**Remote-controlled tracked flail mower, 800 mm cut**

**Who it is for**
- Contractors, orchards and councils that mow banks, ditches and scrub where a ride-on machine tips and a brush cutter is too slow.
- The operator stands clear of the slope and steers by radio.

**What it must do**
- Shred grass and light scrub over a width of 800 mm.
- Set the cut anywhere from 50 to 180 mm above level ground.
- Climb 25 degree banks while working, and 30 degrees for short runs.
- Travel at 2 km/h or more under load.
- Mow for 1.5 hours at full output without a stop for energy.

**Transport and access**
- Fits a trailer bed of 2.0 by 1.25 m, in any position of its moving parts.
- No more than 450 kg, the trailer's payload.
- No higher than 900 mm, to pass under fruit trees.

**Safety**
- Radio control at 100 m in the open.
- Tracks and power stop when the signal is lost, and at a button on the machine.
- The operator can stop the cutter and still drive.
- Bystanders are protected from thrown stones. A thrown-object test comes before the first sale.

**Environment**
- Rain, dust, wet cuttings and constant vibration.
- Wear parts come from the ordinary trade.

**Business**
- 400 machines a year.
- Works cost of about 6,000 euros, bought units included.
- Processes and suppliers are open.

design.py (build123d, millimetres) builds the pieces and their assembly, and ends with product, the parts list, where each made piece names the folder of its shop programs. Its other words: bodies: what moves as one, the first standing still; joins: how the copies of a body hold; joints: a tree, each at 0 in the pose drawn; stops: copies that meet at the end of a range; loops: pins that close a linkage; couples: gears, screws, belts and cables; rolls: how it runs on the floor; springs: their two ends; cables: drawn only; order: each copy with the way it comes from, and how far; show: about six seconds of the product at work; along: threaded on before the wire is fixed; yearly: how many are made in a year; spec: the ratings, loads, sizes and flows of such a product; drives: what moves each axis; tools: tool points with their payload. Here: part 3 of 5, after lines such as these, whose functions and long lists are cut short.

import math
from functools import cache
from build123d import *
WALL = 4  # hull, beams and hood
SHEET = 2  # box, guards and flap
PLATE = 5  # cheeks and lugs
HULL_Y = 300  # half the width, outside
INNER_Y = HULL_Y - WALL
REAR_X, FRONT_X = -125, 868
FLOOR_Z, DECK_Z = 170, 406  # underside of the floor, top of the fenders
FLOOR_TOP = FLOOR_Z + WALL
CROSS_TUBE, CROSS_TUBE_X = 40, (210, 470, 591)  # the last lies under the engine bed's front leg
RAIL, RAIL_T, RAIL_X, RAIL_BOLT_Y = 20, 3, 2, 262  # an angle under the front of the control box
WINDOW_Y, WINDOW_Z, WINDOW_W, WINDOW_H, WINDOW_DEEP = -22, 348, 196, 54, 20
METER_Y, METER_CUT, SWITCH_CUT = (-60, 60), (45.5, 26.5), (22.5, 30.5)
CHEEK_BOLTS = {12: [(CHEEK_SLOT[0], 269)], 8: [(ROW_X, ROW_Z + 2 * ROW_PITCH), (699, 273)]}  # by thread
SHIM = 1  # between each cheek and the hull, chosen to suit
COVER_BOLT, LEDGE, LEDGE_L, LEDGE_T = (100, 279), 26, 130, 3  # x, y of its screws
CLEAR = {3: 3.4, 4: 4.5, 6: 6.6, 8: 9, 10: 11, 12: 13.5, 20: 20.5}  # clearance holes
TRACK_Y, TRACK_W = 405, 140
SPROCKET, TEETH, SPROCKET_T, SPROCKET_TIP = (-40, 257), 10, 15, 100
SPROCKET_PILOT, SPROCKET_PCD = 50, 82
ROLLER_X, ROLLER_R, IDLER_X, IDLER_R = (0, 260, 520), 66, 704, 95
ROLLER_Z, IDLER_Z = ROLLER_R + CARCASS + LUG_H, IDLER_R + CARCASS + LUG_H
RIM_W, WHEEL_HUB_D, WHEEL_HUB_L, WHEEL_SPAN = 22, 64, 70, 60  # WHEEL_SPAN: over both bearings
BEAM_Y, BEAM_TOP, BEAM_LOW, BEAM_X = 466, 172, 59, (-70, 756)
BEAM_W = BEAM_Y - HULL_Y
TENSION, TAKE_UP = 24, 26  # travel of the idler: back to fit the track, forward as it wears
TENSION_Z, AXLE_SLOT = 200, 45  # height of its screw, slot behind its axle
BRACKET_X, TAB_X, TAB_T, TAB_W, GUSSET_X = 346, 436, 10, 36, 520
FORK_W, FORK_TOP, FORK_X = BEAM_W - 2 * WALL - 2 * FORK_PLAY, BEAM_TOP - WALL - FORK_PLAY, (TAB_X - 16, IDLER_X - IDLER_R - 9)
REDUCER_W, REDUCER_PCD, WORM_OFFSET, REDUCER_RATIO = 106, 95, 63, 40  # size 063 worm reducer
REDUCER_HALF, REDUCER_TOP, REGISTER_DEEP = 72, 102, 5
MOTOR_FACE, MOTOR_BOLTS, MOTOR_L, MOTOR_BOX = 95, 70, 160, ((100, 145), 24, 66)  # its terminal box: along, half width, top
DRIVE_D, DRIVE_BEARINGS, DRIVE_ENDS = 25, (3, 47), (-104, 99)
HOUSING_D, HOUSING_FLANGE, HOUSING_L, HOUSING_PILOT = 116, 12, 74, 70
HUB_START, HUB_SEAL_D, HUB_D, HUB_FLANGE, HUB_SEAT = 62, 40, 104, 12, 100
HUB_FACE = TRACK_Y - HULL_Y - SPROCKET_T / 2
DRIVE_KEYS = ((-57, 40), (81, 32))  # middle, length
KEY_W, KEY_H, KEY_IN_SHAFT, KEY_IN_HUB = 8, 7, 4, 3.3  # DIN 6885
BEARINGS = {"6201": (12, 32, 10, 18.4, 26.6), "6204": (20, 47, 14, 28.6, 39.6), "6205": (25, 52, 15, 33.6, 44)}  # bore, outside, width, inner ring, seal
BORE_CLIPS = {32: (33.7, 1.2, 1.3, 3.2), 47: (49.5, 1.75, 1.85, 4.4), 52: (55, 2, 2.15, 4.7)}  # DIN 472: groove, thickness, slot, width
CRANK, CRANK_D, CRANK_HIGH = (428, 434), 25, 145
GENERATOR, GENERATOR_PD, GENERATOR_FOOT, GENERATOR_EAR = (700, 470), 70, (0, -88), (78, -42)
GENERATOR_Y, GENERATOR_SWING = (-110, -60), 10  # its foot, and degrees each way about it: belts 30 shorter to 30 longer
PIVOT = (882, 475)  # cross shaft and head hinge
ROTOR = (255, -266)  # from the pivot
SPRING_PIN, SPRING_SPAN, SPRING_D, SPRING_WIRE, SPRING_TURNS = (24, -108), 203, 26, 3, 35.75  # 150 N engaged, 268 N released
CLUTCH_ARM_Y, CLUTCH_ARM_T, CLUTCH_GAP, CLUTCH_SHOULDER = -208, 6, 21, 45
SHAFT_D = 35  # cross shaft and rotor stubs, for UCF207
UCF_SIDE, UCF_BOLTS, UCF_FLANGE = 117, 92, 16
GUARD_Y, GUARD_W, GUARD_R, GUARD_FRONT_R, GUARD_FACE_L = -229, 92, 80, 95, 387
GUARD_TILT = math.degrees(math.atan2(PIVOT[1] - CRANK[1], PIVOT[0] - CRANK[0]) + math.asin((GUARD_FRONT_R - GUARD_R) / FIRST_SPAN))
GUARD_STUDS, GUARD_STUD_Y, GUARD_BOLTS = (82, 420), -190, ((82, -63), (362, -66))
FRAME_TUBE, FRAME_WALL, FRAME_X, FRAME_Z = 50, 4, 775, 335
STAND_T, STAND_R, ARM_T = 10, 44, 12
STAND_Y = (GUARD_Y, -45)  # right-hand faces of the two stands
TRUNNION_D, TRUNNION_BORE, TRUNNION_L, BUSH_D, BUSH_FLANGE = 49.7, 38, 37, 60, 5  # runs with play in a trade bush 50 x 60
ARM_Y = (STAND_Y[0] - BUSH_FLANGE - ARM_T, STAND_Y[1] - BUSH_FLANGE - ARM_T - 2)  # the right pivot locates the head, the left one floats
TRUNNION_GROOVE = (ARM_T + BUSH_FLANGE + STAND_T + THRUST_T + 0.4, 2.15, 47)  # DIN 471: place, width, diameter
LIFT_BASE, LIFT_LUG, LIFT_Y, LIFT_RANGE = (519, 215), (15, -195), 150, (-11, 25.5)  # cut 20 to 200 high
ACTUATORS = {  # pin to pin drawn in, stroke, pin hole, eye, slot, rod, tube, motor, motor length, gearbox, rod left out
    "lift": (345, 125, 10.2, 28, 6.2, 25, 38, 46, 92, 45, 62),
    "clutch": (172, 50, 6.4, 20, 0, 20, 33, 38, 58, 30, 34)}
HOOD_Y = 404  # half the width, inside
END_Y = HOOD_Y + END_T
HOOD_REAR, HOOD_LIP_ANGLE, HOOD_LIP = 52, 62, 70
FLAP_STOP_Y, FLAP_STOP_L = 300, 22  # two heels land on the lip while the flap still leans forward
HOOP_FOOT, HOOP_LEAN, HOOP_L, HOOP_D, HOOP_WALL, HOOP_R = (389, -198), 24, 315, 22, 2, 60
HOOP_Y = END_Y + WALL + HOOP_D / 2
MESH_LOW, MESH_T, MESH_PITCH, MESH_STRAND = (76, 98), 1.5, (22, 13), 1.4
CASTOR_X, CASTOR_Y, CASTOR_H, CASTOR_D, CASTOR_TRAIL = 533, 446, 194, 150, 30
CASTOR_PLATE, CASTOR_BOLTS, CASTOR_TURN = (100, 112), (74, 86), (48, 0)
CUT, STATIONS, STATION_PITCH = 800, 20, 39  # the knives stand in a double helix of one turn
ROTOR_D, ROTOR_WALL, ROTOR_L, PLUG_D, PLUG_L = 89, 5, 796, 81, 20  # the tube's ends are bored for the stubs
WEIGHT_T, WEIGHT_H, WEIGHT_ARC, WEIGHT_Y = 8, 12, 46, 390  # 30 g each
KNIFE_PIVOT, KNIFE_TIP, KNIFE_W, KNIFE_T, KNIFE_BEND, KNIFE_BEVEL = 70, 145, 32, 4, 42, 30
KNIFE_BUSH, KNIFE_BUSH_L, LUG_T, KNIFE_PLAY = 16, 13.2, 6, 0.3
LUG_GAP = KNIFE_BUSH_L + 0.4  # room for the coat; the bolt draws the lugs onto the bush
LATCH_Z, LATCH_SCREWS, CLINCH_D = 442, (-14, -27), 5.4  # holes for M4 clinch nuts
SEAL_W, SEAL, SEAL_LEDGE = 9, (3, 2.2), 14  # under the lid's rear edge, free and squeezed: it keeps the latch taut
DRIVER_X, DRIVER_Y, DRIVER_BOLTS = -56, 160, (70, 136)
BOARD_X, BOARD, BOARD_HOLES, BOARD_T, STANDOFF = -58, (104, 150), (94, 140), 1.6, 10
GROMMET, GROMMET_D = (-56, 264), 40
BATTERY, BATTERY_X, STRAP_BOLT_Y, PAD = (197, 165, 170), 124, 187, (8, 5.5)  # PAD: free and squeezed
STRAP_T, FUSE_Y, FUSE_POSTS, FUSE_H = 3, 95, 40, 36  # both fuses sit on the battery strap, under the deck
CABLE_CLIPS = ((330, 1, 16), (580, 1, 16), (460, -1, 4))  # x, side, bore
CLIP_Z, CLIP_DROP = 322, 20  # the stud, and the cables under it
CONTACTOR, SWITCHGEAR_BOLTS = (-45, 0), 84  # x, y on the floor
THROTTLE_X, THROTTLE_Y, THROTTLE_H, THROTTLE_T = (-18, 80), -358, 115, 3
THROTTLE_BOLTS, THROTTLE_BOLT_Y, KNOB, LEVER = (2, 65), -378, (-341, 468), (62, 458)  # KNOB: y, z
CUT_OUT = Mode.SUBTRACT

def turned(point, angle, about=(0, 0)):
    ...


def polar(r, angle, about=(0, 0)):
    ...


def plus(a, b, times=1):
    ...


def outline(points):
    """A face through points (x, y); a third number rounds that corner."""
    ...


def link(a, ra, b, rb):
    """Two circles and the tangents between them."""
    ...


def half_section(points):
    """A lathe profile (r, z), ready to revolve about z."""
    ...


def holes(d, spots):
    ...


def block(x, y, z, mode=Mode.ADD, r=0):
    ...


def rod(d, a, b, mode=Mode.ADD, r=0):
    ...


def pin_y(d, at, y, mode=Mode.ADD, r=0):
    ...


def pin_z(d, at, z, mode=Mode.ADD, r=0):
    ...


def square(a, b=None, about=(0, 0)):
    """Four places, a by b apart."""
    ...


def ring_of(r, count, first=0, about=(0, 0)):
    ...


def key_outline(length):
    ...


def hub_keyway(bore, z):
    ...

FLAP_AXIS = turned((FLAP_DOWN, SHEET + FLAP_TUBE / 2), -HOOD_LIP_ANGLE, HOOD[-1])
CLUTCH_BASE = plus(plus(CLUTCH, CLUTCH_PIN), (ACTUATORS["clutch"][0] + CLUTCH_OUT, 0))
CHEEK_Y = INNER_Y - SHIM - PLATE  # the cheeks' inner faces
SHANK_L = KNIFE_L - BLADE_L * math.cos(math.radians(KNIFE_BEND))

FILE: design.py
def make_reducer_case():
    """x along the worm, y up, z along the output."""
    with BuildPart() as case:
        block((-REDUCER_HALF, REDUCER_HALF), (-REDUCER_HALF, REDUCER_TOP), (7 - REDUCER_W / 2, REDUCER_W / 2 - 7), r=8)
        pin_z(REDUCER_PCD + 19, (0, 0), (-REDUCER_W / 2, REDUCER_W / 2))
        rod(68, (REDUCER_HALF - 5, WORM_OFFSET, 0), (MOTOR_FACE - 5, WORM_OFFSET, 0))
        with BuildSketch(Plane.YZ.offset(MOTOR_FACE)):
            with Locations((WORM_OFFSET, 0)):
                RectangleRounded(86, 86, 8)
            holes(6, square(MOTOR_BOLTS, about=(WORM_OFFSET, 0)))
        extrude(amount=-14)
        for spot in ring_of(REDUCER_PCD / 2, 4, 45):
            for s in (-1, 1):
                pin_z(8, spot, (s * REDUCER_W / 2, s * (REDUCER_W / 2 - 18)), CUT_OUT)
        for s in (-1, 1):
            pin_z(HOUSING_PILOT, (0, 0), (s * REDUCER_W / 2, s * (REDUCER_W / 2 - REGISTER_DEEP)), CUT_OUT)
        pin_z(40.1, (0, 0), (-REDUCER_W, REDUCER_W), CUT_OUT)
        pin_z(2 * WORM_OFFSET - 18, (0, 0), (-14, 14), CUT_OUT)
        rod(25.1, (-50, WORM_OFFSET, 0), (MOTOR_FACE, WORM_OFFSET, 0), CUT_OUT)
    return case.part


def make_worm_wheel():
    with BuildPart() as wheel:
        pin_z(40, (0, 0), (-REDUCER_W / 2, REDUCER_W / 2))
        pin_z(2 * WORM_OFFSET - 26, (0, 0), (-13.95, 13.95))
        pin_z(DRIVE_D, (0, 0), (-REDUCER_W, REDUCER_W), CUT_OUT)
        hub_keyway(DRIVE_D, (-REDUCER_W, REDUCER_W))
    return wheel.part


def make_worm():
    with BuildPart() as worm:
        rod(25, (-49.95, 0, 0), (MOTOR_FACE - 0.05, 0, 0))
        with BuildSketch(Plane.YZ.offset(MOTOR_FACE)):
            Circle(7)
            with Locations((7, 0)):
                Rectangle(3, 14, mode=CUT_OUT)
        extrude(amount=-34, mode=CUT_OUT)
    return worm.part


def make_track_motor():
    with BuildPart() as motor:
        with BuildSketch(Plane.YZ):
            RectangleRounded(86, 86, 8)
            holes(CLEAR[6], square(MOTOR_BOLTS))
        extrude(amount=10)
        rod(84, (10, 0, 0), (MOTOR_L, 0, 0))
        rod(78, (MOTOR_L - 2, 0, 0), (MOTOR_L + 42, 0, 0), r=6)  # spring-applied brake
        block(MOTOR_BOX[0], (30, MOTOR_BOX[2]), (-MOTOR_BOX[1], MOTOR_BOX[1]), r=3)
        rod(14.1, (-1, 0, 0), (MOTOR_L + 30, 0, 0), CUT_OUT)
        rod(48, (20, 0, 0), (MOTOR_L - 25, 0, 0), CUT_OUT)
    return motor.part


def make_motor_rotor():
    with BuildPart() as rotor:
        rod(14, (-30, 0, 0), (MOTOR_L + 28, 0, 0))
        rod(47, (22, 0, 0), (MOTOR_L - 27, 0, 0))
        block((-30, 1), (5.5, 8), (-7, 7), CUT_OUT)
    return rotor.part


def actuator_housing(kind, turn=0):
    """The rear pin lies along y at the origin, or is turned from there; the rod points to +z, the motor lies at -x."""
    shut, _, pin, eye, slot, ram, tube, motor, can, gear, nose = ACTUATORS[kind]
    low, top = eye / 2 + 4, shut - nose
    with BuildPart() as housing:
        with BuildSketch(Plane.XY.offset(low)):
            add(link((0, 0), motor / 2 + 3, (-motor, 0), motor / 2 + 3))
        extrude(amount=gear)
        block((-eye / 2, eye / 2), (-eye / 2, eye / 2), (0, low))
        ends = [(*polar(s * eye / 2, 90 + turn), 0) for s in (-1, 1)]
        rod(eye, *ends)
        rod(pin, *ends, CUT_OUT)
        if slot:
            block((-eye, eye), (-slot / 2, slot / 2), (-eye, eye / 2), CUT_OUT)
        pin_z(tube, (0, 0), (low + gear, top))
        pin_z(tube + 3, (0, 0), (top - 14, top))
        pin_z(motor - 4, (-motor, 0), (low + gear - 4, low + gear + can), r=3)
        pin_z(ram + 0.3, (0, 0), (low + gear - 2, shut), CUT_OUT)
    return housing.part


def actuator_rod(kind):
    shut, _, pin, eye, slot, ram, _, _, _, gear, nose = ACTUATORS[kind]
    with BuildPart() as push:
        pin_z(ram, (0, 0), (eye / 2 + 4 + gear, shut + ram / 2))
        chamfer(push.edges().group_by(Axis.Z)[-1], 2)
        pin_y(pin, (0, shut), (-ram, ram), CUT_OUT)
        if slot:
            block((-ram, ram), (-slot / 2, slot / 2), (shut - nose + 4, shut + ram), CUT_OUT)
    return push.part


def make_lift_actuator():
    return actuator_housing("lift")


def make_lift_rod():
    return actuator_rod("lift")


def make_clutch_actuator():
    return actuator_housing("clutch", 90)


def make_clutch_rod():
    return actuator_rod("clutch")


def make_clutch_spring():
    """Stretched from a pin at the origin to one on +x; both pins lie along y."""
    r, eye = (SPRING_D - SPRING_WIRE) / 2, SPRING_D / 2 - SPRING_WIRE - 3
    start = eye + r + 2.5
    length = SPRING_SPAN - 2 * start
    coil = Plane((start, 0, 0), x_dir=(0, -1, 1), z_dir=(1, 0, 0)) * Edge.make_helix(length / SPRING_TURNS, length, r)
    hook = [Edge.make_three_point_arc(*[(eye + x, 0, z) for x, z in (polar(r, a) for a in (-50, 200, 90))]), Edge.make_spline([(eye, 0, r), coil @ 0], tangents=[(1, 0, 0), coil % 0])]
    path = Wire([*hook, coil, *[edge.rotate(Axis((SPRING_SPAN / 2, 0, 0), (0, 0, 1)), 180) for edge in hook]])
    with BuildPart() as spring:
        with BuildSketch(Plane(path @ 0, z_dir=path % 0)):
            Circle(SPRING_WIRE / 2)
        sweep(path=path)
    return spring.part


# ---------------------------------------------------------------- bought: bearing units and castors
def make_bearing_unit():
    """UCF207: housing and the insert's outer ring."""
    with BuildPart() as unit:
        with BuildSketch():
            RectangleRounded(UCF_SIDE, UCF_SIDE, (UCF_SIDE - UCF_BOLTS) / 2)
        extrude(amount=UCF_FLANGE - 3)
        fillet(unit.edges().group_by(Axis.Z)[-1], 2)
        revolve(half_section([(0, UCF_FLANGE - 3), (45, UCF_FLANGE - 3), (42, 34, 3), (0, 34)]), Axis.Z)
        for spot in square(UCF_BOLTS):  # a boss for each bolt, and a rib that runs to it
            pin_z(24, spot, (1, UCF_FLANGE))
            rib = outline([(40, 10), (55, 10), (55, UCF_FLANGE - 1), (40, 29)])
            extrude(Plane.XZ.rotated((0, 0, math.degrees(math.atan2(spot[1], spot[0])))) * rib, amount=4, both=True)
        rod(7, (0, 30, 26), (0, 50, 26))  # grease nipple
        rod(4.4, (0, 49, 26), (0, 55, 26))
        pin_z(70, (0, 0), (29, 35), CUT_OUT)
        pin_z(96, (0, 0), (0, 9), CUT_OUT)
        pin_z(46.2, (0, 0), (0, 35), CUT_OUT)
        for spot in square(UCF_BOLTS):
            pin_z(14, spot, (0, UCF_FLANGE), CUT_OUT)
    return unit.part


def make_bearing_insert():
    with BuildPart() as insert:
        revolve(half_section([(SHAFT_D / 2, 1.5), (23.05, 1.5), (23.05, 43.8), (22.45, 44.4), (SHAFT_D / 2, 44.4)]), Axis.Z)
        for angle in (-100, 20):
            rod(8, (*polar(15, angle), 38), (*polar(24, angle), 38), CUT_OUT)
    return insert.part


def make_castor_plate():
    with BuildPart() as plate:
        with BuildSketch():
            RectangleRounded(*CASTOR_PLATE, 8)
            holes(CLEAR[8], square(*CASTOR_BOLTS))
        extrude(amount=-4)
        pin_z(66, (0, 0), (-4, -11))
        pin_z(16, (0, 0), (-11, -24))  # king pin
        pin_z(34, (0, 0), (-24, -27))
    return plate.part


CASTOR_AXLE = (-CASTOR_TRAIL, CASTOR_D / 2 - CASTOR_H)


def make_castor_fork():
    with BuildPart() as fork:
        with BuildSketch(Plane.XZ):
            add(outline([(30, -20), (-34, -20), plus(CASTOR_AXLE, (-17, -14)) + (12,), plus(CASTOR_AXLE, (14, -14)) + (12,)]))
        extrude(amount=33, both=True)
        block((-80, 40), (-29.5, 29.5), (-150, -23.9), CUT_OUT)
        pin_z(70, (0, 0), (-11.1, -23.9))
        pin_z(16.1, (0, 0), (0, -30), CUT_OUT)
        pin_y(12, CASTOR_AXLE, (-44, 39))
        with BuildSketch(Plane.XZ.offset(33), Plane.XZ.offset(-41)):
            with Locations(CASTOR_AXLE):
                RegularPolygon(10.4, 6)
        extrude(amount=8)
    return fork.part


def make_castor_hub():
    side = [(6.05, 29), (13, 29), (15, 14), (38, 12), (41, 20), (45, 20)]
    with BuildPart() as hub:
        revolve(half_section(side + [(r, -z) for r, z in side[::-1]]), Axis.Z)
        for spot in ring_of(28, 8):
            pin_z(11, spot, (-20, 20), CUT_OUT)
    return hub.part


def make_castor_tyre():
    r = CASTOR_D / 2
    side = [(45, 19), (54, 25, 8), (r - 2, 23, 14), (r - 0.5, 8), (r - 3, 8), (r - 3, 6), (r, 6)]
    with BuildPart() as tyre:
        revolve(half_section(side + [(p[0], -p[1], *p[2:]) for p in side[::-1]]), Axis.Z)
    return tyre.part


# ---------------------------------------------------------------- bought: electrics and fittings
def make_battery():
    x, y, z = BATTERY
    with BuildPart() as battery:
        block((-x / 2, x / 2), (-y / 2, y / 2), (0, z), r=3)
        for s in (-1, 1):
            pin_z(18, (s * (x / 2 - 25), y / 2 - 25), (z, z + 10))
    return battery.part


def make_battery_pad():
    """Lines the strap's top and the upper part of its legs."""
    y, leg = BATTERY[1] + PAD[1], 80
    with BuildPart() as pad:
        with BuildSketch(Plane.YZ):
            add(outline([(y, -leg), (y, 0, 3), (-y, 0, 3), (-y, -leg), (PAD[0] - y, -leg), (PAD[0] - y, -PAD[0]), (y - PAD[0], -PAD[0]), (y - PAD[0], -leg)]))
        extrude(amount=20, both=True)
    return pad.part


def make_lid_seal():
    with BuildPart() as seal:
        block((SEAL_LEDGE - SEAL_W, SEAL_LEDGE), (SHEET - HULL_Y, HULL_Y - SHEET), (0, SEAL[0]))
    return seal.part


def make_cable_clip(bore):
    """Rubber lined; z = 0 lies on the wall, the stud is at the origin and the cables run along x under it."""
    r = bore / 2 + 2
    with BuildPart() as clip:
        with BuildSketch(Plane.YZ):
            add(outline([(8, 0), (8, 2), (-CLIP_DROP, 2), (-CLIP_DROP, 0)]))
            with Locations((-CLIP_DROP, r)):
                Circle(r)
                Circle(bore / 2, mode=CUT_OUT)
        extrude(amount=7.5, both=True)
        pin_z(7.2, (0, 0), (0, 2), CUT_OUT)
    return clip.part


def make_aerial():
    with BuildPart() as aerial:
        revolve(half_section([(0, -12), (6, -12), (6, 0), (20, 0), (19, 14, 8), (0, 14)]), Axis.Z)
    return aerial.part


def make_motor_driver():
    x, y = DRIVER_BOLTS
    with BuildPart() as driver:
        block((-x / 2 - 10, x / 2 + 10), (-y / 2 - 8, y / 2 + 8), (0, 3))
        block((-x / 2 - 10, x / 2 + 10), (-y / 2 + 8, y / 2 - 8), (3, 34))
        for k in range(-4, 5):
            block((10 * k - 1, 10 * k + 1), (-y / 2 + 30, y / 2 - 30), (34, 44))
        for spot in square(*DRIVER_BOLTS):
            pin_z(CLEAR[4], spot, (0, 3), CUT_OUT)
    return driver.part


def make_receiver():
    with BuildPart() as receiver:
        block((-15, 0), (-24, 24), (-14, 14), r=2)
    return receiver.part


def switchgear_foot():
    with BuildSketch() as foot:
        RectangleRounded(SWITCHGEAR_BOLTS + 18, 40, 8)
        holes(7.2, [(s * SWITCHGEAR_BOLTS / 2, 0) for s in (-1, 1)])
    return foot.sketch


def make_contactor():
    with BuildPart() as contactor:
        extrude(switchgear_foot(), amount=4)
        pin_z(56, (0, 0), (0, 66), r=3)
        for s in (-1, 1):
            pin_z(12, (0, s * 14), (66, 80))
    return contactor.part


def make_fuse():
    with BuildPart() as fuse:
        extrude(switchgear_foot(), amount=4)
        block((-31, 31), (-18, 18), (2, FUSE_H - 14), r=3)
        for s in (-1, 1):
            pin_z(12, (s * FUSE_POSTS / 2, 0), (FUSE_H - 16, FUSE_H))
    return fuse.part


def snap_in(cut, deep):
    """Bezel, body and barbs of an instrument that snaps into the panel; the panel's face is z = 0."""
    x, y = cut[0] / 2, cut[1] / 2
    block((-x - 3, x + 3), (-y - 3, y + 3), (0, 4))
    block((0.2 - x, x - 0.2), (0.2 - y, y - 0.2), (-deep, 0))
    for s in (-1, 1):
        barb = outline([(s * (x - 1), -SHEET), (s * (x + 0.5), -SHEET), (s * (x - 1), -SHEET - 9)])
        extrude(Plane.XZ * barb, amount=5, both=True)


def make_panel_meter():
    with BuildPart() as meter:
        snap_in(METER_CUT, 24)
        block((-19, 19), (-9, 9), (3, 4), CUT_OUT)
    return meter.part


def make_main_switch():
    with BuildPart() as switch:
        snap_in(SWITCH_CUT, 26)
        with BuildSketch(Plane.YZ):
            add(outline([(-12, 4), (12, 4), (12, 12), (0, 8), (-12, 6)]))
        extrude(amount=8, both=True)
    return switch.part


def make_key_switch():
    """With its rubber weather cap on."""
    with BuildPart() as switch:
        revolve(half_section([(0, -40), (10, -40), (10, -16), (11, -16), (11, 0), (18, 0), (18, 7, 2), (16, 9), (15.5, 22, 4), (0, 23)]), Axis.Z)
    return switch.part


def make_panel_nut():
    with BuildPart() as nut:
        with BuildSketch():
            RegularPolygon(15.5, 6)
            holes(22, [(0, 0)])
        extrude(amount=6)
    return nut.part


def make_key_fob():
    with BuildPart() as fob:
        with BuildSketch(Plane.YZ):
            add(outline([(-6, 0, 3), (6, 0, 3), (22, -22, 8), (16, -42, 10), (-16, -42, 10), (-22, -22, 8)]))
            holes(4, [(0, -5)])
        extrude(amount=7, both=True)
    return fob.part


def make_stop_button():
    with BuildPart() as button:
        revolve(half_section([(0, -47), (10.5, -47), (10.5, -13), (11, -13), (11, 0), (14.75, 0), (14.75, 11), (9, 11), (9, 20), (20, 20), (20, 39, 9), (0, 39)]), Axis.Z)
    return button.part


def make_grommet():
    r = GROMMET_D / 2
    with BuildPart() as grommet:
        revolve(half_section([(r - 4, -2.5), (r + 1, -2.5), (r + 2.5, -1), (r + 2.5, 0), (r, 0), (r, SHEET), (r + 4, SHEET), (r + 4, SHEET + 2.5, 1), (r - 4, SHEET + 2.5)]), Axis.Z)
    return grommet.part


LATCH_PIVOT, LATCH_BAIL, LATCH_HOOK, BAIL_D = (0, 8.4), (-7, 6), 25, 3  # along the latch, off the wall


def make_latch_base():
    with BuildPart() as base:
        block((-34, 5), (-7, 7), (0, 1.2))
        with BuildSketch(Plane.XZ):
            add(outline([(-5, 0), (5, 0), (5, 13.4, 5), (-5, 13.4, 4.9)]))
        extrude(amount=7, both=True)
        block((-6, 6), (-5.8, 5.8), (1.2, 15), CUT_OUT)
        pin_y(3, LATCH_PIVOT, (-9.2, 9.2))
        for x in LATCH_SCREWS:
            pin_z(4.3, (x, 0), (0, 2), CUT_OUT)
    return base.part


def make_latch_lever():
    with BuildPart() as lever:
        with BuildSketch(Plane.XZ):
            add(outline([(6, 2.5, 5), (6, 15, 6), (-40, 15), (-47, 17.4), (-47, 16.2), (-40, 13.8), (-34, 12), (-9, 2.5, 3)]))
        extrude(amount=8.5, both=True)
        block((-39, 7), (-7.3, 7.3), (0, 13.8), CUT_OUT)
        block((-3, 7), (-7.3, 7.3), (0, 16), CUT_OUT)
        pin_y(3.1, LATCH_PIVOT, (-9, 9), CUT_OUT)
        pin_y(BAIL_D + 0.1, LATCH_BAIL, (-9, 9), CUT_OUT)
        for x in LATCH_SCREWS:
            pin_z(8.6, (x, 0), (10, 16), CUT_OUT)
    return lever.part


def make_latch_bail():
    (x, z), r = LATCH_BAIL, BAIL_D / 2
    with BuildPart() as bail:
        with BuildLine():
            path = FilletPolyline((x - r, -11, z), (LATCH_HOOK + r, -11, z), (LATCH_HOOK + r, 11, z), (x - r, 11, z), radius=4)
        with BuildSketch(Plane((x - r, -11, z), z_dir=(1, 0, 0))):
            Circle(r)
        sweep(path=path)
        for s in (-1, 1):
            pin_y(BAIL_D - 0.1, LATCH_BAIL, (s * 7.4, s * 11))
    return bail.part


def make_pull_cable_sleeve():
    """z = 0 is the bracket's rear face, +z points to the knob."""
    with BuildPart() as sleeve:
        pin_z(10, (0, 0), (-22, 0))
        with BuildSketch():
            RegularPolygon(9.8, 6)
        extrude(amount=7)
        revolve(half_section([(0, 7), (9, 7), (7, 26), (5.5, 26), (5.5, 34), (0, 34)]), Axis.Z)
        pin_z(7.1, (0, 0), (-15, 35), CUT_OUT)
    return sleeve.part


KNOB_OUT = 122


def make_pull_rod():
    with BuildPart() as spindle:
        pin_z(7, (0, 0), (-14, KNOB_OUT + 12))
    return spindle.part


def make_pull_knob():
    with BuildPart() as knob:
        revolve(half_section([(3.5, 0), (8, 0), (10, 10), (21, 13, 3), (21, 27, 5), (10, 29), (9, 35, 2), (0, 35), (0, 12), (3.5, 12)]), Axis.Z)
        for spot in ring_of(24, 6):
            pin_z(13, spot, (8, 30), CUT_OUT)
    return knob.part


def make_throttle_body():
    """z = 0 lies on the bracket, y is up."""
    with BuildPart() as body:
        with BuildSketch():
            add(link((-4, -2), 19, (26, 6), 10))
            add(link((0, 0), 10, (0, 32), 10))
            holes(CLEAR[6], [(0, 32)])
        extrude(amount=6)
        with BuildSketch():
            add(link((-4, -2), 19, (26, 6), 10))
        extrude(amount=14)
        pin_z(8, (0, 0), (14, 20.1))
        pin_z(12, (0, 0), (20.1, 23))
    return body.part


def make_throttle_lever():
    with BuildPart() as lever:
        with BuildSketch(Plane.XY.offset(14.05)):
            add(link((0, 0), 13, (-26, 12), 5))
            holes(8.1, [(0, 0)])
        extrude(amount=6)
        rod(11, (-22, 10, 19.6), (-54, 24, 19.6), r=3)
    return lever.part


# ---------------------------------------------------------------- bought: standard parts
PITCH = {3: 0.5, 4: 0.7, 6: 1, 8: 1.25, 10: 1.5, 12: 1.75, 20: 2.5}
HEXAGON = {4: (7, 2.8, 3.2, 5), 6: (10, 4, 5.2, 8), 8: (13, 5.3, 6.8, 9.5), 10: (16, 6.4, 8.4, 11.4), 12: (18, 7.5, 10.8, 14.4), 20: (30, 12.5, 18, 24)}  # across flats, head, nut, lock nut
LOCK_WASHERS, LOCK_T = {10: (10.7, 21), 12: (13, 19.5)}, 2  # bore, outside
FLANGED = {6: (10, 6.6, 14.2, 1.1), 8: (13, 8.1, 18, 1.2), 10: (15, 9.2, 22.3, 1.5), 12: (16, 11.5, 26.6, 1.8)}  # DIN 6921, 6923: across flats, head, flange, its edge


def hexagon(flats, low, high):
    """Adds a hexagon, chamfered at its top."""
    r = flats / math.sqrt(3)
    prism = Solid.extrude(Face(Wire.make_polygon([(*p, low) for p in ring_of(r, 6)])), (0, 0, high - low))
    add(prism & Solid.revolve(half_section([(0, low), (r + 1, low), (r + 1, high - 0.6 * (r + 1 - 0.48 * flats)), (0.48 * flats, high), (0, high)]), 360, Axis.Z))


def make_hex_bolt(d, length):
    with BuildPart() as bolt:
        hexagon(HEXAGON[d][0], 0, HEXAGON[d][1])
        pin_z(d, (0, 0), (-length, 0))
    return bolt.part


def make_flange_bolt(d, length):
    flats, head, flange, edge = FLANGED[d]
    with BuildPart() as bolt:
        revolve(half_section([(0, -length), (d / 2, -length), (d / 2, 0), (flange / 2, 0), (flange / 2, edge), (flats / 2 - 0.5, 2 * edge), (0, 2 * edge)]), Axis.Z)
        hexagon(flats, edge, head)
    return bolt.part


def make_flange_nut(d):
    flats, _, flange, edge = FLANGED[d]
    with BuildPart() as nut:
        revolve(half_section([(0, 0), (flange / 2, 0), (flange / 2, edge), (flats / 2 - 0.5, 2 * edge), (0, 2 * edge)]), Axis.Z)
        hexagon(flats, edge, d)
        pin_z(d, (0, 0), (0, d), CUT_OUT)
    return nut.part


def make_nut(d):
    with BuildPart() as nut:
        hexagon(HEXAGON[d][0], 0, HEXAGON[d][2])
        pin_z(d, (0, 0), (0, HEXAGON[d][2]), CUT_OUT)
    return nut.part


def make_thin_nut(d):
    with BuildPart() as nut:
        hexagon(HEXAGON[d][0], 0, d / 2)
        pin_z(d, (0, 0), (0, d / 2), CUT_OUT)
    return nut.part


def make_clinch_nut():
    with BuildPart() as nut:
        revolve(half_section([(2, -0.9), (CLINCH_D / 2, -0.9), (CLINCH_D / 2, 0), (3.95, 0), (3.95, 2), (2, 2)]), Axis.Z)
    return nut.part


def make_coach_bolt(d, length):
    with BuildPart() as bolt:
        revolve(half_section([(0, -length), (d / 2, -length), (d / 2, 0), (1.25 * d, 0), (1.25 * d, 1), (0.7 * d, 0.55 * d, d), (0, 0.55 * d)]), Axis.Z)
        block((-d / 2, d / 2), (-d / 2, d / 2), (-0.6 * d, 0))
    return bolt.part


def make_lock_washer(d):
    return make_ring(*LOCK_WASHERS[d], LOCK_T)


def make_lock_nut(d):
    flats, _, body, high = HEXAGON[d]
    with BuildPart() as nut:
        hexagon(flats, 0, body)
        revolve(half_section([(0, body), (0.47 * flats, body), (0.4 * flats, high), (0, high)]), Axis.Z)
        pin_z(d, (0, 0), (0, high), CUT_OUT)
    return nut.part


def socket_head(d, high, key):
    pin_z(d, (0, 0), (0, high))
    add(Solid.extrude(Face(Wire.make_polygon([(*p, high) for p in ring_of(key / math.sqrt(3), 6)])), (0, 0, -0.55 * high)), mode=CUT_OUT)


def make_cap_screw(d, length):
    head, key = {6: (10, 5), 8: (13, 6), 10: (16, 8), 12: (18, 10)}[d]
    with BuildPart() as screw:
        socket_head(head, d, key)
        pin_z(d, (0, 0), (-length, 0))
    return screw.part


def make_set_screw(d, length):
    with BuildPart() as screw:
        pin_z(d, (0, 0), (-length, 0))
        add(Solid.extrude(Face(Wire.make_polygon([(*p, 0) for p in ring_of(d / 2 / math.sqrt(3), 6)])), (0, 0, -3)), mode=CUT_OUT)
    return screw.part


def make_pan_screw(d, length):
    head, high = {3: (5.6, 2.4), 4: (8, 3.1)}[d]
    with BuildPart() as screw:
        revolve(half_section([(0, -length), (d / 2, -length), (d / 2, 0), (head / 2, 0), (head / 2, 0.45 * high), (0.3 * head, high), (0, high)]), Axis.Z)
        for x, y in ((0.22 * head, 0.3), (0.3, 0.22 * head)):
            block((-x, x), (-y, y), (0.4 * high, high), CUT_OUT)
    return screw.part


def make_shoulder_screw():
    with BuildPart() as screw:
        socket_head(18, 9, 6)
        pin_z(12, (0, 0), (-CLUTCH_SHOULDER, 0))
        pin_z(10, (0, 0), (-CLUTCH_SHOULDER - 16, -CLUTCH_SHOULDER))
    return screw.part


def make_weld_stud(d, length):
    with BuildPart() as stud:
        pin_z(d + 1, (0, 0), (0, 0.8))
        pin_z(d, (0, 0), (0, length))
    return stud.part


def make_standoff():
    with BuildPart() as standoff:
        pin_z(4.2, (0, 0), (0, STANDOFF))
        pin_z(3, (0, 0), (0, STANDOFF), CUT_OUT)
    return standoff.part


def make_ring(bore, outside, width):
    with BuildPart() as ring:
        with BuildSketch():
            Circle(outside / 2)
            holes(bore, [(0, 0)])
        extrude(amount=width)
    return ring.part


def make_inner_ring(size):
    bore, _, width, inner, _ = BEARINGS[size]
    return make_ring(bore, inner, width)

def make_outer_ring(size):
    _, outside, width, inner, seal = BEARINGS[size]
    r = inner / 2 + 0.05
    with BuildPart() as ring:
        revolve(half_section([(r, 0.3), (seal / 2, 0.3), (seal / 2, 0), (outside / 2, 0), (outside / 2, width), (seal / 2, width), (seal / 2, width - 0.3), (r, width - 0.3)]), Axis.Z)
    return ring.part


def circlip(bore, outside, t, gap):
    with BuildPart() as clip:
        add(make_ring(bore, outside, t))
        block((-gap / 2, gap / 2), (-outside, 0), (0, t), CUT_OUT)
    return clip.part


def make_bore_circlip(d):
    groove_d, t, _, wide = BORE_CLIPS[d]
    return circlip(groove_d - 2 * wide, groove_d, t, 7)


def make_shaft_circlip():
    return circlip(TRUNNION_GROOVE[2], TRUNNION_GROOVE[2] + 10, 2, 6)


def make_key(length):
    with BuildPart() as key:
        with BuildSketch():
            add(key_outline(length))
        extrude(amount=KEY_H)
    return key.part


CLEVIS, PIN_PLAY = {10: (16, 3, 8, 16, 1), 6: (10, 2, 5, 11, 0.7)}, 0.3  # head, its height; DIN 6799: groove, outside, thickness


def make_clevis_pin(d, grip):
    (head, high, groove_d, _, t), grip = CLEVIS[d], grip + PIN_PLAY
    slot, end = grip + t + 0.05, grip + t + 3
    with BuildPart() as pin:
        revolve(half_section([(0, -end), (d / 2 - 0.6, -end), (d / 2, 0.6 - end), (d / 2, -slot), (groove_d / 2, -slot), (groove_d / 2, -grip), (d / 2, -grip), (d / 2, 0),
                              (head / 2, 0), (head / 2, high - 0.6), (head / 2 - 0.6, high), (0, high)]), Axis.Z)
    return pin.part


def make_e_clip(groove_d):
    outside, t = next(row[3:] for row in CLEVIS.values() if row[2] == groove_d)
    with BuildPart() as clip:
        add(make_ring(groove_d, outside, t))
        block((0, outside), (-0.42 * groove_d, 0.42 * groove_d), (0, t), CUT_OUT)
    return clip.part


def make_guard_mesh():
    """Flattened expanded steel, cut to the hoop's centre line and notched over the end plates."""
    (long, short), (low, step), top, r, notch = MESH_PITCH, MESH_LOW, HOOP_L, HOOP_R, HOOD_Y - 2
    a, b = long / 2 - MESH_STRAND * math.hypot(long, short) / short / 2, short / 2 - MESH_STRAND * math.hypot(long, short) / long / 2
    inside = lambda y, z: z > (low if abs(y) < notch - 12 else step) + 2 and math.hypot(max(abs(y) - HOOP_Y + r, 0), max(z - top + r, 0)) < r - 2
    spots = [(i * long / 2, low + j * short / 2) for j in range(int(2 * top / short)) for i in range(-40, 41) if (i + j) % 2]
    diamonds = [d for d in ([(y - a, z), (y, z - b), (y + a, z), (y, z + b)] for y, z in spots) if all(inside(*p) for p in d)]
    half = [(notch, low), (notch, step), (HOOP_Y, step), (HOOP_Y, top, r)]
    edge = outline(half + [(-p[0], *p[1:]) for p in half[::-1]]).outer_wire()
    with BuildPart() as mesh:
        add(Solid.extrude(Plane.YZ * Face(edge, [Wire.make_polygon(d) for d in diamonds]), (MESH_T, 0, 0)), clean=False)
    return mesh.part


# ---------------------------------------------------------------- layout: each copy's place and body, in the order of assembly
UP, DOWN, AHEAD, BACK, LEFT, RIGHT = (0, 0, 1), (0, 0, -1), (1, 0, 0), (-1, 0, 0), (0, 1, 0), (0, -1, 0)
SIDES = (("right", -1), ("left", 1))
PLACES, BODIES, JOINS, JOINTS, COUPLES, ORDER = {}, {"chassis": []}, [], [], [], []


def at(spot, y=0):
    return (spot[0], y, spot[1])


def on_head(spot, y=0):
    return at(plus(PIVOT, spot), y)


def back(way):
    return tuple(-v for v in way)


def facing(point, way, x=None):
    """A place whose z axis points that way."""
    return Location(Plane(point, x_dir=x or (LEFT if abs(way[0]) > 0.9 else AHEAD if not way[0] or way[1] else (way[2], 0, -way[0])), z_dir=way))


def copy(piece, place, body="chassis"):
    PLACES.setdefault(piece, []).append(place if isinstance(place, Location) else Pos(*place))
    BODIES.setdefault(body, []).append(f"{piece}-{len(PLACES[piece])}")
    return BODIES[body][-1]


def put(steps, names, way=None, travel=0, then=(), **how):
    """then: the further straight moves that take it clear of what is there."""
    way_in = {"path": [plus((0, 0, 0), way, travel), *then]} if then else {"from": way, "travel": travel} if way else {}
    steps.append({"put": [names] if isinstance(names, str) else list(names), **way_in, **how})
    return names


def group(steps, name):
    """Opens a sub-assembly, which is built aside."""
    steps.append({"group": name, "steps": []})
    return steps[-1]["steps"]


def join(how, name, *others):
    JOINS.extend([name, other, how] for other in others)
    return name


def weld(steps, piece, place, way, travel, *onto, body="chassis"):
    return join("weld", put(steps, copy(piece, place, body), way, travel), *onto)


def hinge(name, on, point, axis=RIGHT, **more):
    JOINTS.append({"name": name, "type": "hinge", "on": on, "moves": name, "at": point, "axis": axis, **more})
    return name


def slide(name, on, point, axis, travel, **more):
    JOINTS.append({"name": name, "type": "slide", "on": on, "moves": name, "at": point, "axis": axis, "range": travel, **more})
    return name


def screws(steps, piece, seats, way, body="chassis", then=()):
    """Screws whose heads bear on the seats and face that way."""
    return put(steps, [copy(piece, facing(p, way), body) for p in seats], way, int(piece.rpartition("x")[2]) + 3, then)


def nuts(steps, piece, seats, way, body="chassis", travel=22, then=()):
    return put(steps, [copy(piece, facing(p, way), body) for p in seats], way, travel, then)


def bolted(steps, d, length, seats, way, grip, body="chassis", bolt_then=(), nut_then=()):
    screws(steps, f"Flange bolt M{d}x{length}", seats, way, body, bolt_then)
    nuts(steps, f"Flange nut M{d}", [plus(p, way, -grip) for p in seats], back(way), body, length - grip + 2, nut_then)


def pinned(steps, d, grip, seat, way, body, clip_from, then=(), clip_then=()):
    """A clevis pin with its E-clip."""
    put(steps, copy(f"Clevis pin {d}x{grip}", facing(seat, way), body), way, grip + 6, then)
    put(steps, copy(f"E-clip {CLEVIS[d][2]}", facing(plus(seat, way, -grip - PIN_PLAY), back(way), back(clip_from)), body), clip_from, 20, clip_then)


def bearing(size, place, inner_body, outer_body):
    return [copy(f"Bearing {size} inner ring", place, inner_body), copy(f"Bearing {size} outer ring", place, outer_body)]


def wheel_set(steps, piece, middle, way, size, span, spacer, body, axle_body):
    """A wheel with two bearings, their spacer and a circlip, as a sub-assembly named after its body."""
    aside, place, (_, outside, width, _, _) = group(steps, body), facing(middle, way), BEARINGS[size]
    wheel = put(aside, copy(piece, place, body))
    join("press", wheel, put(aside, bearing(size, place * Pos(0, 0, span[0]), axle_body, body), way, 80)[1])
    put(aside, copy(spacer, place * Pos(0, 0, span[0] + width), axle_body), way, 70)
    join("press", wheel, put(aside, bearing(size, place * Pos(0, 0, span[1] - width), axle_body, body), way, 30)[1])
    put(aside, copy(f"Bore circlip {outside}", place * Pos(0, 0, span[1]), body), way, 15)
    hinge(body, axle_body, middle, LEFT)
    return wheel


def key(steps, shaft, d, middle, length, body):
    """A parallel key in a shaft that stands at the place given."""
    return put(steps, copy(f"Key 8x7x{length}", shaft * facing((d / 2 - KEY_IN_SHAFT, 0, middle), AHEAD, UP), body), AHEAD, 12)


def locked(steps, piece, d, seats, way, body, then=()):
    """Screws into tapped holes, on wedge-locking washers."""
    put(steps, [copy(f"Lock washer M{d}", facing(p, way), body) for p in seats], way, 20, then)
    screws(steps, piece, [plus(p, way, LOCK_T) for p in seats], way, body, then)


def end_screw(steps, point, way, body):
    put(steps, copy("End washer", facing(point, way), body), way, 18)
    locked(steps, "Cap screw M10x25", 10, [plus(point, way, PLATE)], way, body)


def bearing_unit(steps, point, way, body, travel):
    return put(steps, [copy("Bearing unit", facing(point, way), "head"), copy("Bearing insert", facing(point, way), body)], way, travel)


def set_screws(steps, point, way, body):
    for angle in (-100, 20):
        out = tuple((facing((0, 0, 0), way) * Pos(*polar(1, angle), 0)).position)
        put(steps, copy("Set screw M8x6", facing(plus(plus(point, way, 38), out, SHAFT_D / 2 + 6), out, way), body), out, 10)


def belt_drive(follower, driver, wheels, belt, **more):
    COUPLES.append({"follows": follower, "drive": driver, "between": wheels, "belt": belt, **more})


# The hull
floor = put(ORDER, copy("Floor", (0, 0, FLOOR_Z)))
walls = [weld(ORDER, f"Side plate {side}", (0, s * INNER_Y, 0), (0, s, 0), 50, floor) for side, s in SIDES]
rear_wall = weld(ORDER, "Rear wall", (REAR_X, 0, 0), BACK, 50, floor, *walls)
recess = weld(ORDER, "Panel recess", facing((REAR_X + WALL + WINDOW_DEEP + SHEET, WINDOW_Y, WINDOW_Z), BACK, RIGHT), AHEAD, 40, rear_wall)
for x in CROSS_TUBE_X:
    weld(ORDER, "Cross tube", (x, 0, FLOOR_Z - CROSS_TUBE / 2), DOWN, 60, floor, *walls)
for (side, s), wall in zip(SIDES, walls):
    beam = weld(ORDER, f"Track beam {side}", (0, s * TRACK_Y, 0), (0, s, 0), 120, wall)
    weld(ORDER, "Beam gusset", Pos(GUSSET_X, s * HULL_Y, BEAM_TOP) * Rot(0, 0, 90 - 90 * s), (0, s, 0), 170, beam, wall)
    weld(ORDER, "Tension bracket", (BRACKET_X, s * TRACK_Y, BEAM_TOP), UP, 50, beam)
bed = weld(ORDER, "Engine bed", (CRANK[0], 0, FLOOR_TOP), UP, 250, floor, *walls, weld(ORDER, "Bed web", (CRANK[0], 0, FLOOR_TOP), UP, 250, floor))
weld(ORDER, "Battery tray", (BATTERY_X, 0, FLOOR_TOP), UP, 250, floor)
INNER_GUARD = Pos(*at(CRANK, GUARD_Y)) * Rot(0, -GUARD_TILT, 0)
GUARD_UP = at(polar(1, 90 + GUARD_TILT))
GUARD_STUD_AT = [INNER_GUARD * Pos(x, GUARD_STUD_Y - GUARD_Y, GUARD_R - SHEET) for x in GUARD_STUDS]
stay = weld(ORDER, "Guard stay", INNER_GUARD, UP, 250, floor)
weld(ORDER, "Weld stud M6x25", GUARD_STUD_AT[0], GUARD_UP, 30, stay)
weld(ORDER, "Belt keeper", facing(at(turned(GUARD_BOLTS[0], GUARD_TILT, CRANK), GUARD_Y + PLATE), LEFT), LEFT, 20, stay)
CLUTCH_LEG_Y = CLUTCH_ARM_Y + CLUTCH_GAP + CLUTCH_ARM_T
for y in (CLUTCH_ARM_Y, CLUTCH_LEG_Y):
    weld(ORDER, "Clutch anchor", at(CLUTCH_BASE, y), UP, 250, floor)
CLIP_AT = [facing((x, s * INNER_Y, CLIP_Z), (0, -s, 0), (s, 0, 0)) for x, s, _ in CABLE_CLIPS]
for place, (_, s, _) in zip(CLIP_AT, CABLE_CLIPS):
    weld(ORDER, "Weld stud M6x12", place, (0, -s, 0), 20, walls[s > 0])
weld(ORDER, "Lift anchor", at(LIFT_BASE, LIFT_Y), UP, 250, floor)
for y in (GENERATOR_Y[0], GENERATOR_Y[1] + PLATE):
    weld(ORDER, "Generator cheek", at(plus(GENERATOR, GENERATOR_FOOT), y), UP, 250, floor, bed)
rail = weld(ORDER, "Box rail", (RAIL_X, 0, DECK_Z), UP, 40, *walls)
for (_, s), wall in zip(SIDES, walls):
    weld(ORDER, "Weld nut M6", facing((RAIL_X, s * RAIL_BOLT_Y, DECK_Z - RAIL_T), DOWN), DOWN, 20, rail)
    ledge = weld(ORDER, "Cover ledge", Pos(COVER_BOLT[0], s * INNER_Y, DECK_Z - SHEET) * Rot(0, 0, 90 - 90 * s), UP, 40, wall)
    weld(ORDER, "Weld nut M6", facing((COVER_BOLT[0], s * COVER_BOLT[1], DECK_Z - SHEET - LEDGE_T), DOWN), DOWN, 20, ledge)

# The front frame
steps = group(ORDER, "front frame")
tube = put(steps, copy("Frame tube", (FRAME_X, 0, FRAME_Z)))
stands = [weld(steps, piece, at(PIVOT, y), (0, s, 0), CHEEK_Y - s * y + 2 * STAND_T, tube) for piece, y, (_, s) in zip(("Pivot stand", "Inner stand"), STAND_Y, SIDES)]
for y, way in ((-CHEEK_Y - PLATE, RIGHT), (CHEEK_Y, LEFT)):
    weld(steps, "Cheek", at(PIVOT, y), way, 30, tube)
clip = weld(steps, "Guard clip", INNER_GUARD * Pos(GUARD_STUDS[1], 0, GUARD_R - SHEET - WALL), UP, 30, stands[0])
weld(steps, "Weld stud M6x25", GUARD_STUD_AT[1], GUARD_UP, 30, clip)
weld(steps, "Generator strap", at(plus(GENERATOR, GENERATOR_EAR), GENERATOR_Y[0]), UP, 30, tube)
for stand, y in zip(stands, STAND_Y):
    join("press", stand, put(steps, copy("Pivot bush", facing(at(PIVOT, y - BUSH_FLANGE), LEFT)), RIGHT, 20))
put(ORDER, "@front frame", UP, 260)
put(ORDER, [copy("Cheek shim", at(PIVOT, y)) for y in (-INNER_Y, INNER_Y - SHIM)], UP, 220)
for _, s in SIDES:
    bolted(ORDER, 12, 25, [at(p, s * CHEEK_Y) for p in CHEEK_BOLTS[12]], (0, -s, 0), HULL_Y - CHEEK_Y)
    bolted(ORDER, 8, 20, [at(p, s * HULL_Y) for p in CHEEK_BOLTS[8]], (0, s, 0), HULL_Y - CHEEK_Y)

# The throttle
steps = group(ORDER, "throttle")
put(steps, copy("Throttle bracket", (0, THROTTLE_Y, DECK_Z)))
knob_seat, lever_seat = (THROTTLE_X[0], *KNOB), at(LEVER, THROTTLE_Y)
pull = put(steps, [copy("Pull cable sleeve", facing(knob_seat, BACK)), copy("Pull rod", facing(knob_seat, BACK), "stop knob"), copy("Pull knob", facing(plus(knob_seat, BACK, KNOB_OUT), BACK), "stop knob")], BACK, 30)
nuts(steps, "Nut M10", [plus(knob_seat, AHEAD, THROTTLE_T)], AHEAD)
slide("stop knob", "chassis", knob_seat, BACK, [0, 20], holds_by=pull[:2])
lever = put(steps, [copy("Throttle body", facing(lever_seat, RIGHT)), copy("Throttle lever", facing(lever_seat, RIGHT), "throttle lever")], RIGHT, 30)
bolted(steps, 6, 16, [plus(lever_seat, (0, -6, 32))], RIGHT, 6 + THROTTLE_T)
hinge("throttle lever", "chassis", lever_seat, range=[-30, 40], holds_by=lever)
put(ORDER, "@throttle", UP, 40)
bolted(ORDER, 6, 16, [(x, THROTTLE_BOLT_Y, DECK_Z + THROTTLE_T) for x in THROTTLE_BOLTS], UP, THROTTLE_T + WALL)

# Running gear and track drives
TRACK_DRIVES, TRACK_PEAK = [], 150
for side, s in SIDES:
    out, y, fork = (0, s, 0), s * TRACK_Y, f"{side} tension"
    steps = group(ORDER, f"{side} fork")
    channel = put(steps, copy("Idler fork", (IDLER_X, s * (BEAM_Y - BEAM_W / 2), IDLER_Z), fork))
    for k in (-1, 1):
        weld(steps, "Fork rib", (FORK_X[0], y + k * (TAB_W - WALL) / 2, FORK_TOP - WALL), DOWN, 60, channel, body=fork)
    tab = weld(steps, "Tension tab", (TAB_X, y, FORK_TOP), UP, 30, channel, body=fork)
    thrust = weld(steps, "Weld nut M10", facing((TAB_X, y, TENSION_Z), BACK), BACK, 20, tab, body=fork)
    put(ORDER, f"@{side} fork", DOWN, 170)
    wheels = {}
    for name, piece, centre, axle in [*[(f"{side} roller {k + 1}", "Roller", (x, ROLLER_Z), "chassis") for k, x in enumerate(ROLLER_X)], (f"{side} idler", "Idler", (IDLER_X, IDLER_Z), fork)]:
        wheels[name] = wheel_set(ORDER, piece, at(centre, y), back(out), "6204", (-WHEEL_SPAN / 2, WHEEL_SPAN / 2), "Wheel spacer", name, axle)
        sets = ORDER[-1]["steps"]
        for length, way in (("short", 1), ("long", -1)):
            put(sets, copy(f"{piece} spacer {length}", facing(at(centre, y + way * s * WHEEL_SPAN / 2), (0, way * s, 0)), axle), (0, way * s, 0), 15)
        put(ORDER, f"@{name}", DOWN, 170)
        screws(ORDER, "Axle bolt M20x200", [at(centre, s * BEAM_Y)], out, axle)
        nuts(ORDER, "Lock nut M20", [at(centre, s * HULL_Y)], back(out), axle, 38)
    jam, turn, collar = f"{side} jam nut", 360 / PITCH[10], BRACKET_X + TAB_T + 0.1
    adjuster = hinge(f"{side} tension screw", "chassis", (BRACKET_X, y, TENSION_Z), AHEAD, range=[-TAKE_UP * turn, TENSION * turn], after={jam: (TAKE_UP + 1) * turn})
    for piece, x in (("Nut M10", collar), ("Thin nut M10", collar + HEXAGON[10][2])):  # jammed together, they are the screw's thrust collar
        put(ORDER, copy(piece, facing((x, y, TENSION_Z), AHEAD), adjuster), UP, 30)
    screw, = screws(ORDER, "Tension screw M10x150", [(BRACKET_X, y, TENSION_Z)], BACK, adjuster)
    nut, = nuts(ORDER, "Nut M10", [(TAB_X + TAB_T, y, TENSION_Z)], AHEAD, jam, 55)
    JOINTS.append({"name": jam, "type": "screw", "on": adjuster, "moves": jam, "at": (TAB_X + TAB_T, y, TENSION_Z), "axis": AHEAD, "pitch": PITCH[10], "range": [0, 52 * turn], "comes_out": True, "holds_by": [nut, tab]})
    slide(fork, "chassis", (IDLER_X, y, IDLER_Z), AHEAD, [-TENSION, TAKE_UP])
    COUPLES.append({"follows": fork, "drive": adjuster, "ratio": -PITCH[10] / 360, "between": [thrust, screw]})

    sprocket, rotor = hinge(f"{side} sprocket", "chassis", at(SPROCKET, y), LEFT), f"{side} motor"
    reducer = at(SPROCKET, s * (INNER_Y - REDUCER_W / 2))
    worm_at = plus(reducer, UP, WORM_OFFSET)
    motor_at = facing(plus(worm_at, AHEAD, MOTOR_FACE), RIGHT)
    steps = group(ORDER, f"{side} gearmotor")
    _, worm_wheel, worm = put(steps, [copy("Reducer case", facing(reducer, RIGHT)), copy("Worm wheel", facing(reducer, RIGHT), sprocket), copy("Worm", facing(worm_at, RIGHT), rotor)])
    motor = put(steps, [copy("Track motor", motor_at), copy("Motor rotor", motor_at, rotor)], AHEAD, 40)
    screws(steps, "Cap screw M6x20", [(SPROCKET[0] + MOTOR_FACE + 10, *p) for p in square(MOTOR_BOLTS, about=worm_at[1:])], AHEAD)
    put(ORDER, f"@{side} gearmotor", path=[(0, -(LEDGE + 2) * s, 0), (0, 0, 16), (140, 0, 0), (0, 0, 260)])
    hinge(rotor, "chassis", worm_at, AHEAD)
    COUPLES.append({"follows": rotor, "drive": sprocket, "ratio": REDUCER_RATIO, "between": [worm, worm_wheel], "unit": True})
    # 3.5 N m x 40 x 0.77 at 57 A; a 30 degree slope asks 108 N m; the drivers cut off at 80 A; 2.7 km/h at full load, 3.7 running light
    TRACK_DRIVES.append({"joint": sprocket, "by": motor, "rated": 108, "peak": TRACK_PEAK, "speed": 450, "brake": True})

    drive = facing(at(SPROCKET, s * HULL_Y), out)
    outward = lambda z, spot=(0, 0): at(plus(SPROCKET, spot), s * (HULL_Y + z))
    housing = put(ORDER, copy("Drive housing", drive), out, 110)
    screws(ORDER, "Cap screw M8x30", [outward(HOUSING_FLANGE, p) for p in ring_of(REDUCER_PCD / 2, 4, 45)], out)
    steps = group(ORDER, f"{side} drive shaft")
    shaft = put(steps, copy("Drive shaft", drive, sprocket))
    for z, way, travel in zip(DRIVE_BEARINGS, (back(out), out), (115, 60)):
        inner, outer = put(steps, bearing("6205", drive * Pos(0, 0, z), sprocket, "chassis"), way, travel)
        join("press", shaft, inner)
    for middle, length in DRIVE_KEYS:
        key(steps, drive, DRIVE_D, middle, length, sprocket)
    put(ORDER, f"@{side} drive shaft", out, 260)
    put(ORDER, copy("Bore circlip 52", drive * Pos(0, 0, HUB_START)), out, 45)
    join("press", housing, put(ORDER, copy("Shaft seal", drive * Pos(0, 0, HOUSING_L - 8)), out, 40))
    put(ORDER, copy("Sprocket hub", drive, sprocket), out, 110)
    toothed = put(ORDER, copy("Sprocket", drive * Pos(0, 0, HUB_FACE), sprocket), path=[(0, 18 * s, 0), (-220, 0, 120)])
    end_screw(ORDER, outward(HUB_SEAT), out, sprocket)
    locked(ORDER, "Hex bolt M10x30", 10, [outward(HUB_FACE + SPROCKET_T, p) for p in ring_of(SPROCKET_PCD / 2, 4)], out, sprocket)
    track = put(ORDER, copy("Rubber track", (0, y, 0)), in_place="wound")  # endless: worked on from the side with the idler drawn back
    for name, wheel in wheels.items():
        belt_drive(name, sprocket, [wheel, toothed], track)

# Switchgear and batteries
PAST_RAIL = [(0, 0, 60), (140, 0, 0), (0, 0, 220)]
put(ORDER, copy("Contactor", (*CONTACTOR, FLOOR_TOP)), path=PAST_RAIL)
bolted(ORDER, 6, 16, [(CONTACTOR[0] + s * SWITCHGEAR_BOLTS / 2, CONTACTOR[1], FLOOR_TOP + 4) for s in (-1, 1)], UP, 4 + WALL, bolt_then=[(0, 0, 30), *PAST_RAIL])
for s in (-1, 1):
    put(ORDER, copy("Battery", Pos(BATTERY_X, s * BATTERY[1] / 2, FLOOR_TOP + SHEET) * Rot(0, 0, 90 + 90 * s)), UP, 250)
steps = group(ORDER, "battery strap")
STRAP_TOP = FLOOR_TOP + SHEET + BATTERY[2] + PAD[1] + STRAP_T
strap = put(steps, copy("Battery strap", (BATTERY_X, 0, FLOOR_TOP)))
FUSE_STUDS = [(BATTERY_X, s * FUSE_Y + k * SWITCHGEAR_BOLTS / 2, STRAP_TOP) for _, s in SIDES for k in (-1, 1)]
for point in FUSE_STUDS:
    weld(steps, "Weld stud M6x12", point, UP, 20, strap)
join("glue", strap, put(steps, copy("Battery pad", (BATTERY_X, 0, STRAP_TOP - STRAP_T)), DOWN, 200))  # self-adhesive
put(ORDER, "@battery strap", UP, 250)
bolted(ORDER, 8, 20, [(BATTERY_X, s * STRAP_BOLT_Y, FLOOR_TOP + STRAP_T) for s in (-1, 1)], UP, STRAP_T + WALL)
for piece, (_, s) in zip(("Main fuse", "Generator fuse"), SIDES):
    put(ORDER, copy(piece, Pos(BATTERY_X, s * FUSE_Y, STRAP_TOP) * Rot(0, 0, 90)), UP, 60)
nuts(ORDER, "Flange nut M6", [plus(p, UP, 4) for p in FUSE_STUDS], UP, travel=50)
for place, (_, s, bore) in zip(CLIP_AT, CABLE_CLIPS):
    put(ORDER, copy(f"Cable clip {bore}", place), (0, -s, 0), 20)
    put(ORDER, copy("Flange nut M6", place * Pos(0, 0, 2)), (0, -s, 0), 20)

# The rotor
ROTOR_AT = facing(on_head(ROTOR), RIGHT)
head = group(ORDER, "head")
steps = group(head, "rotor")
tube = put(steps, copy("Rotor tube", ROTOR_AT, "rotor"))
for piece, s in (("Drive stub", -1), ("Idle stub", 1)):
    weld(steps, piece, facing(on_head(ROTOR, s * ROTOR_L / 2), (0, s, 0)), (0, s, 0), 30, tube, body="rotor")
stations = [((k - (STATIONS - 1) / 2) * STATION_PITCH, k % 2 * 180 - k // 2 * 720 / STATIONS) for k in range(STATIONS)]  # opposed pairs, spread evenly: no force and no couple
for y, angle in stations:
    for s in (-1, 1):
        weld(steps, "Knife lug", ROTOR_AT * Rot(0, 0, angle) * Pos(KNIFE_PIVOT, 0, s * (LUG_GAP + LUG_T) / 2 - y), at(polar(1, angle)), 30, tube, body="rotor")
for (_, s), (_, angle) in zip(SIDES, (stations[0], stations[-1])):
    for turn in (angle - 90, angle + 90):
        weld(steps, "Balance weight", ROTOR_AT * Rot(0, 0, turn) * Pos(0, 0, -s * WEIGHT_Y), at(polar(1, turn)), 50, tube, body="rotor")
for k, (y, angle) in enumerate(stations):
    pivot, centre = ROTOR_AT * Rot(0, 0, angle) * Pos(KNIFE_PIVOT, 0, -y), on_head(polar(KNIFE_PIVOT, angle, ROTOR), y)
    knives = group(steps, f"flail {k + 1}")
    put(knives, copy("Knife bush", pivot * Pos(0, 0, -KNIFE_BUSH_L / 2), "rotor"))
    put(knives, copy("Straight knife", pivot * Pos(0, 0, -KNIFE_T / 2), hinge(f"knife {k + 1} middle", "rotor", centre, slack=True)), RIGHT, 15)
    for side, s in SIDES:
        blade = pivot * Rot(90 + 90 * s, 0, 0) * Pos(SHANK_L, 0, KNIFE_T / 2 + KNIFE_PLAY) * Rot(0, -KNIFE_BEND, 0)
        put(knives, copy("Y knife", blade, hinge(f"knife {k + 1} {side}", "rotor", centre, slack=True)), (0, s, 0), 15)
    put(steps, f"@flail {k + 1}", at(polar(1, angle)), 90)
    way, half = (RIGHT if y > 0 else LEFT), LUG_GAP / 2 + LUG_T  # each bolt draws out toward the middle, with the rotor in place
    screws(steps, "Knife bolt M10x40", [plus(centre, way, half)], way, "rotor")
    nuts(steps, "Lock nut M10", [plus(centre, way, -half)], back(way), "rotor", 17)

# The hood, and the rotor in it
hood = put(head, copy("Hood", at(PIVOT), "head"))
brace = weld(head, "Hood brace", at(PIVOT), at(polar(1, -45)), 200, hood, body="head")
for side, s in SIDES:
    end = weld(head, f"End plate {side}", at(PIVOT, s * HOOD_Y), (0, s, 0), 30, hood, brace, body="head")
    weld(head, "Hood stay", on_head((HOOD_REAR, -207), s * (HOOD_Y - 42)), BACK, 70, hood, end, body="head")
    for spot in square(UCF_BOLTS, about=ROTOR) + square(UCF_BOLTS) * (s < 0):
        weld(head, "Weld stud M12x35", facing(on_head(spot, s * END_Y), (0, s, 0)), (0, s, 0), 20, end, body="head")
for (side, s), y in zip(SIDES, ARM_Y):
    arm = weld(head, f"Head arm {side}", at(PIVOT, y), BACK, 120, hood, body="head")
    weld(head, "Trunnion", facing(at(PIVOT, y), LEFT), LEFT, 20, arm, body="head")
weld(head, "Lift lug", on_head(LIFT_LUG, LIFT_Y), BACK, 60, hood, body="head")
flap_at = Pos(*on_head(FLAP_AXIS)) * Rot(0, HOOD_LIP_ANGLE, 0)
steps = group(head, "flap")
flap_tube = weld(steps, "Flap tube", flap_at, UP, 30, put(steps, copy("Flap", flap_at, "flap")), body="flap")
for _, s in SIDES:
    weld(steps, "Flap stop", flap_at * Pos(0, s * FLAP_STOP_Y, 0), at(polar(1, 90 - HOOD_LIP_ANGLE)), 30, flap_tube, body="flap")
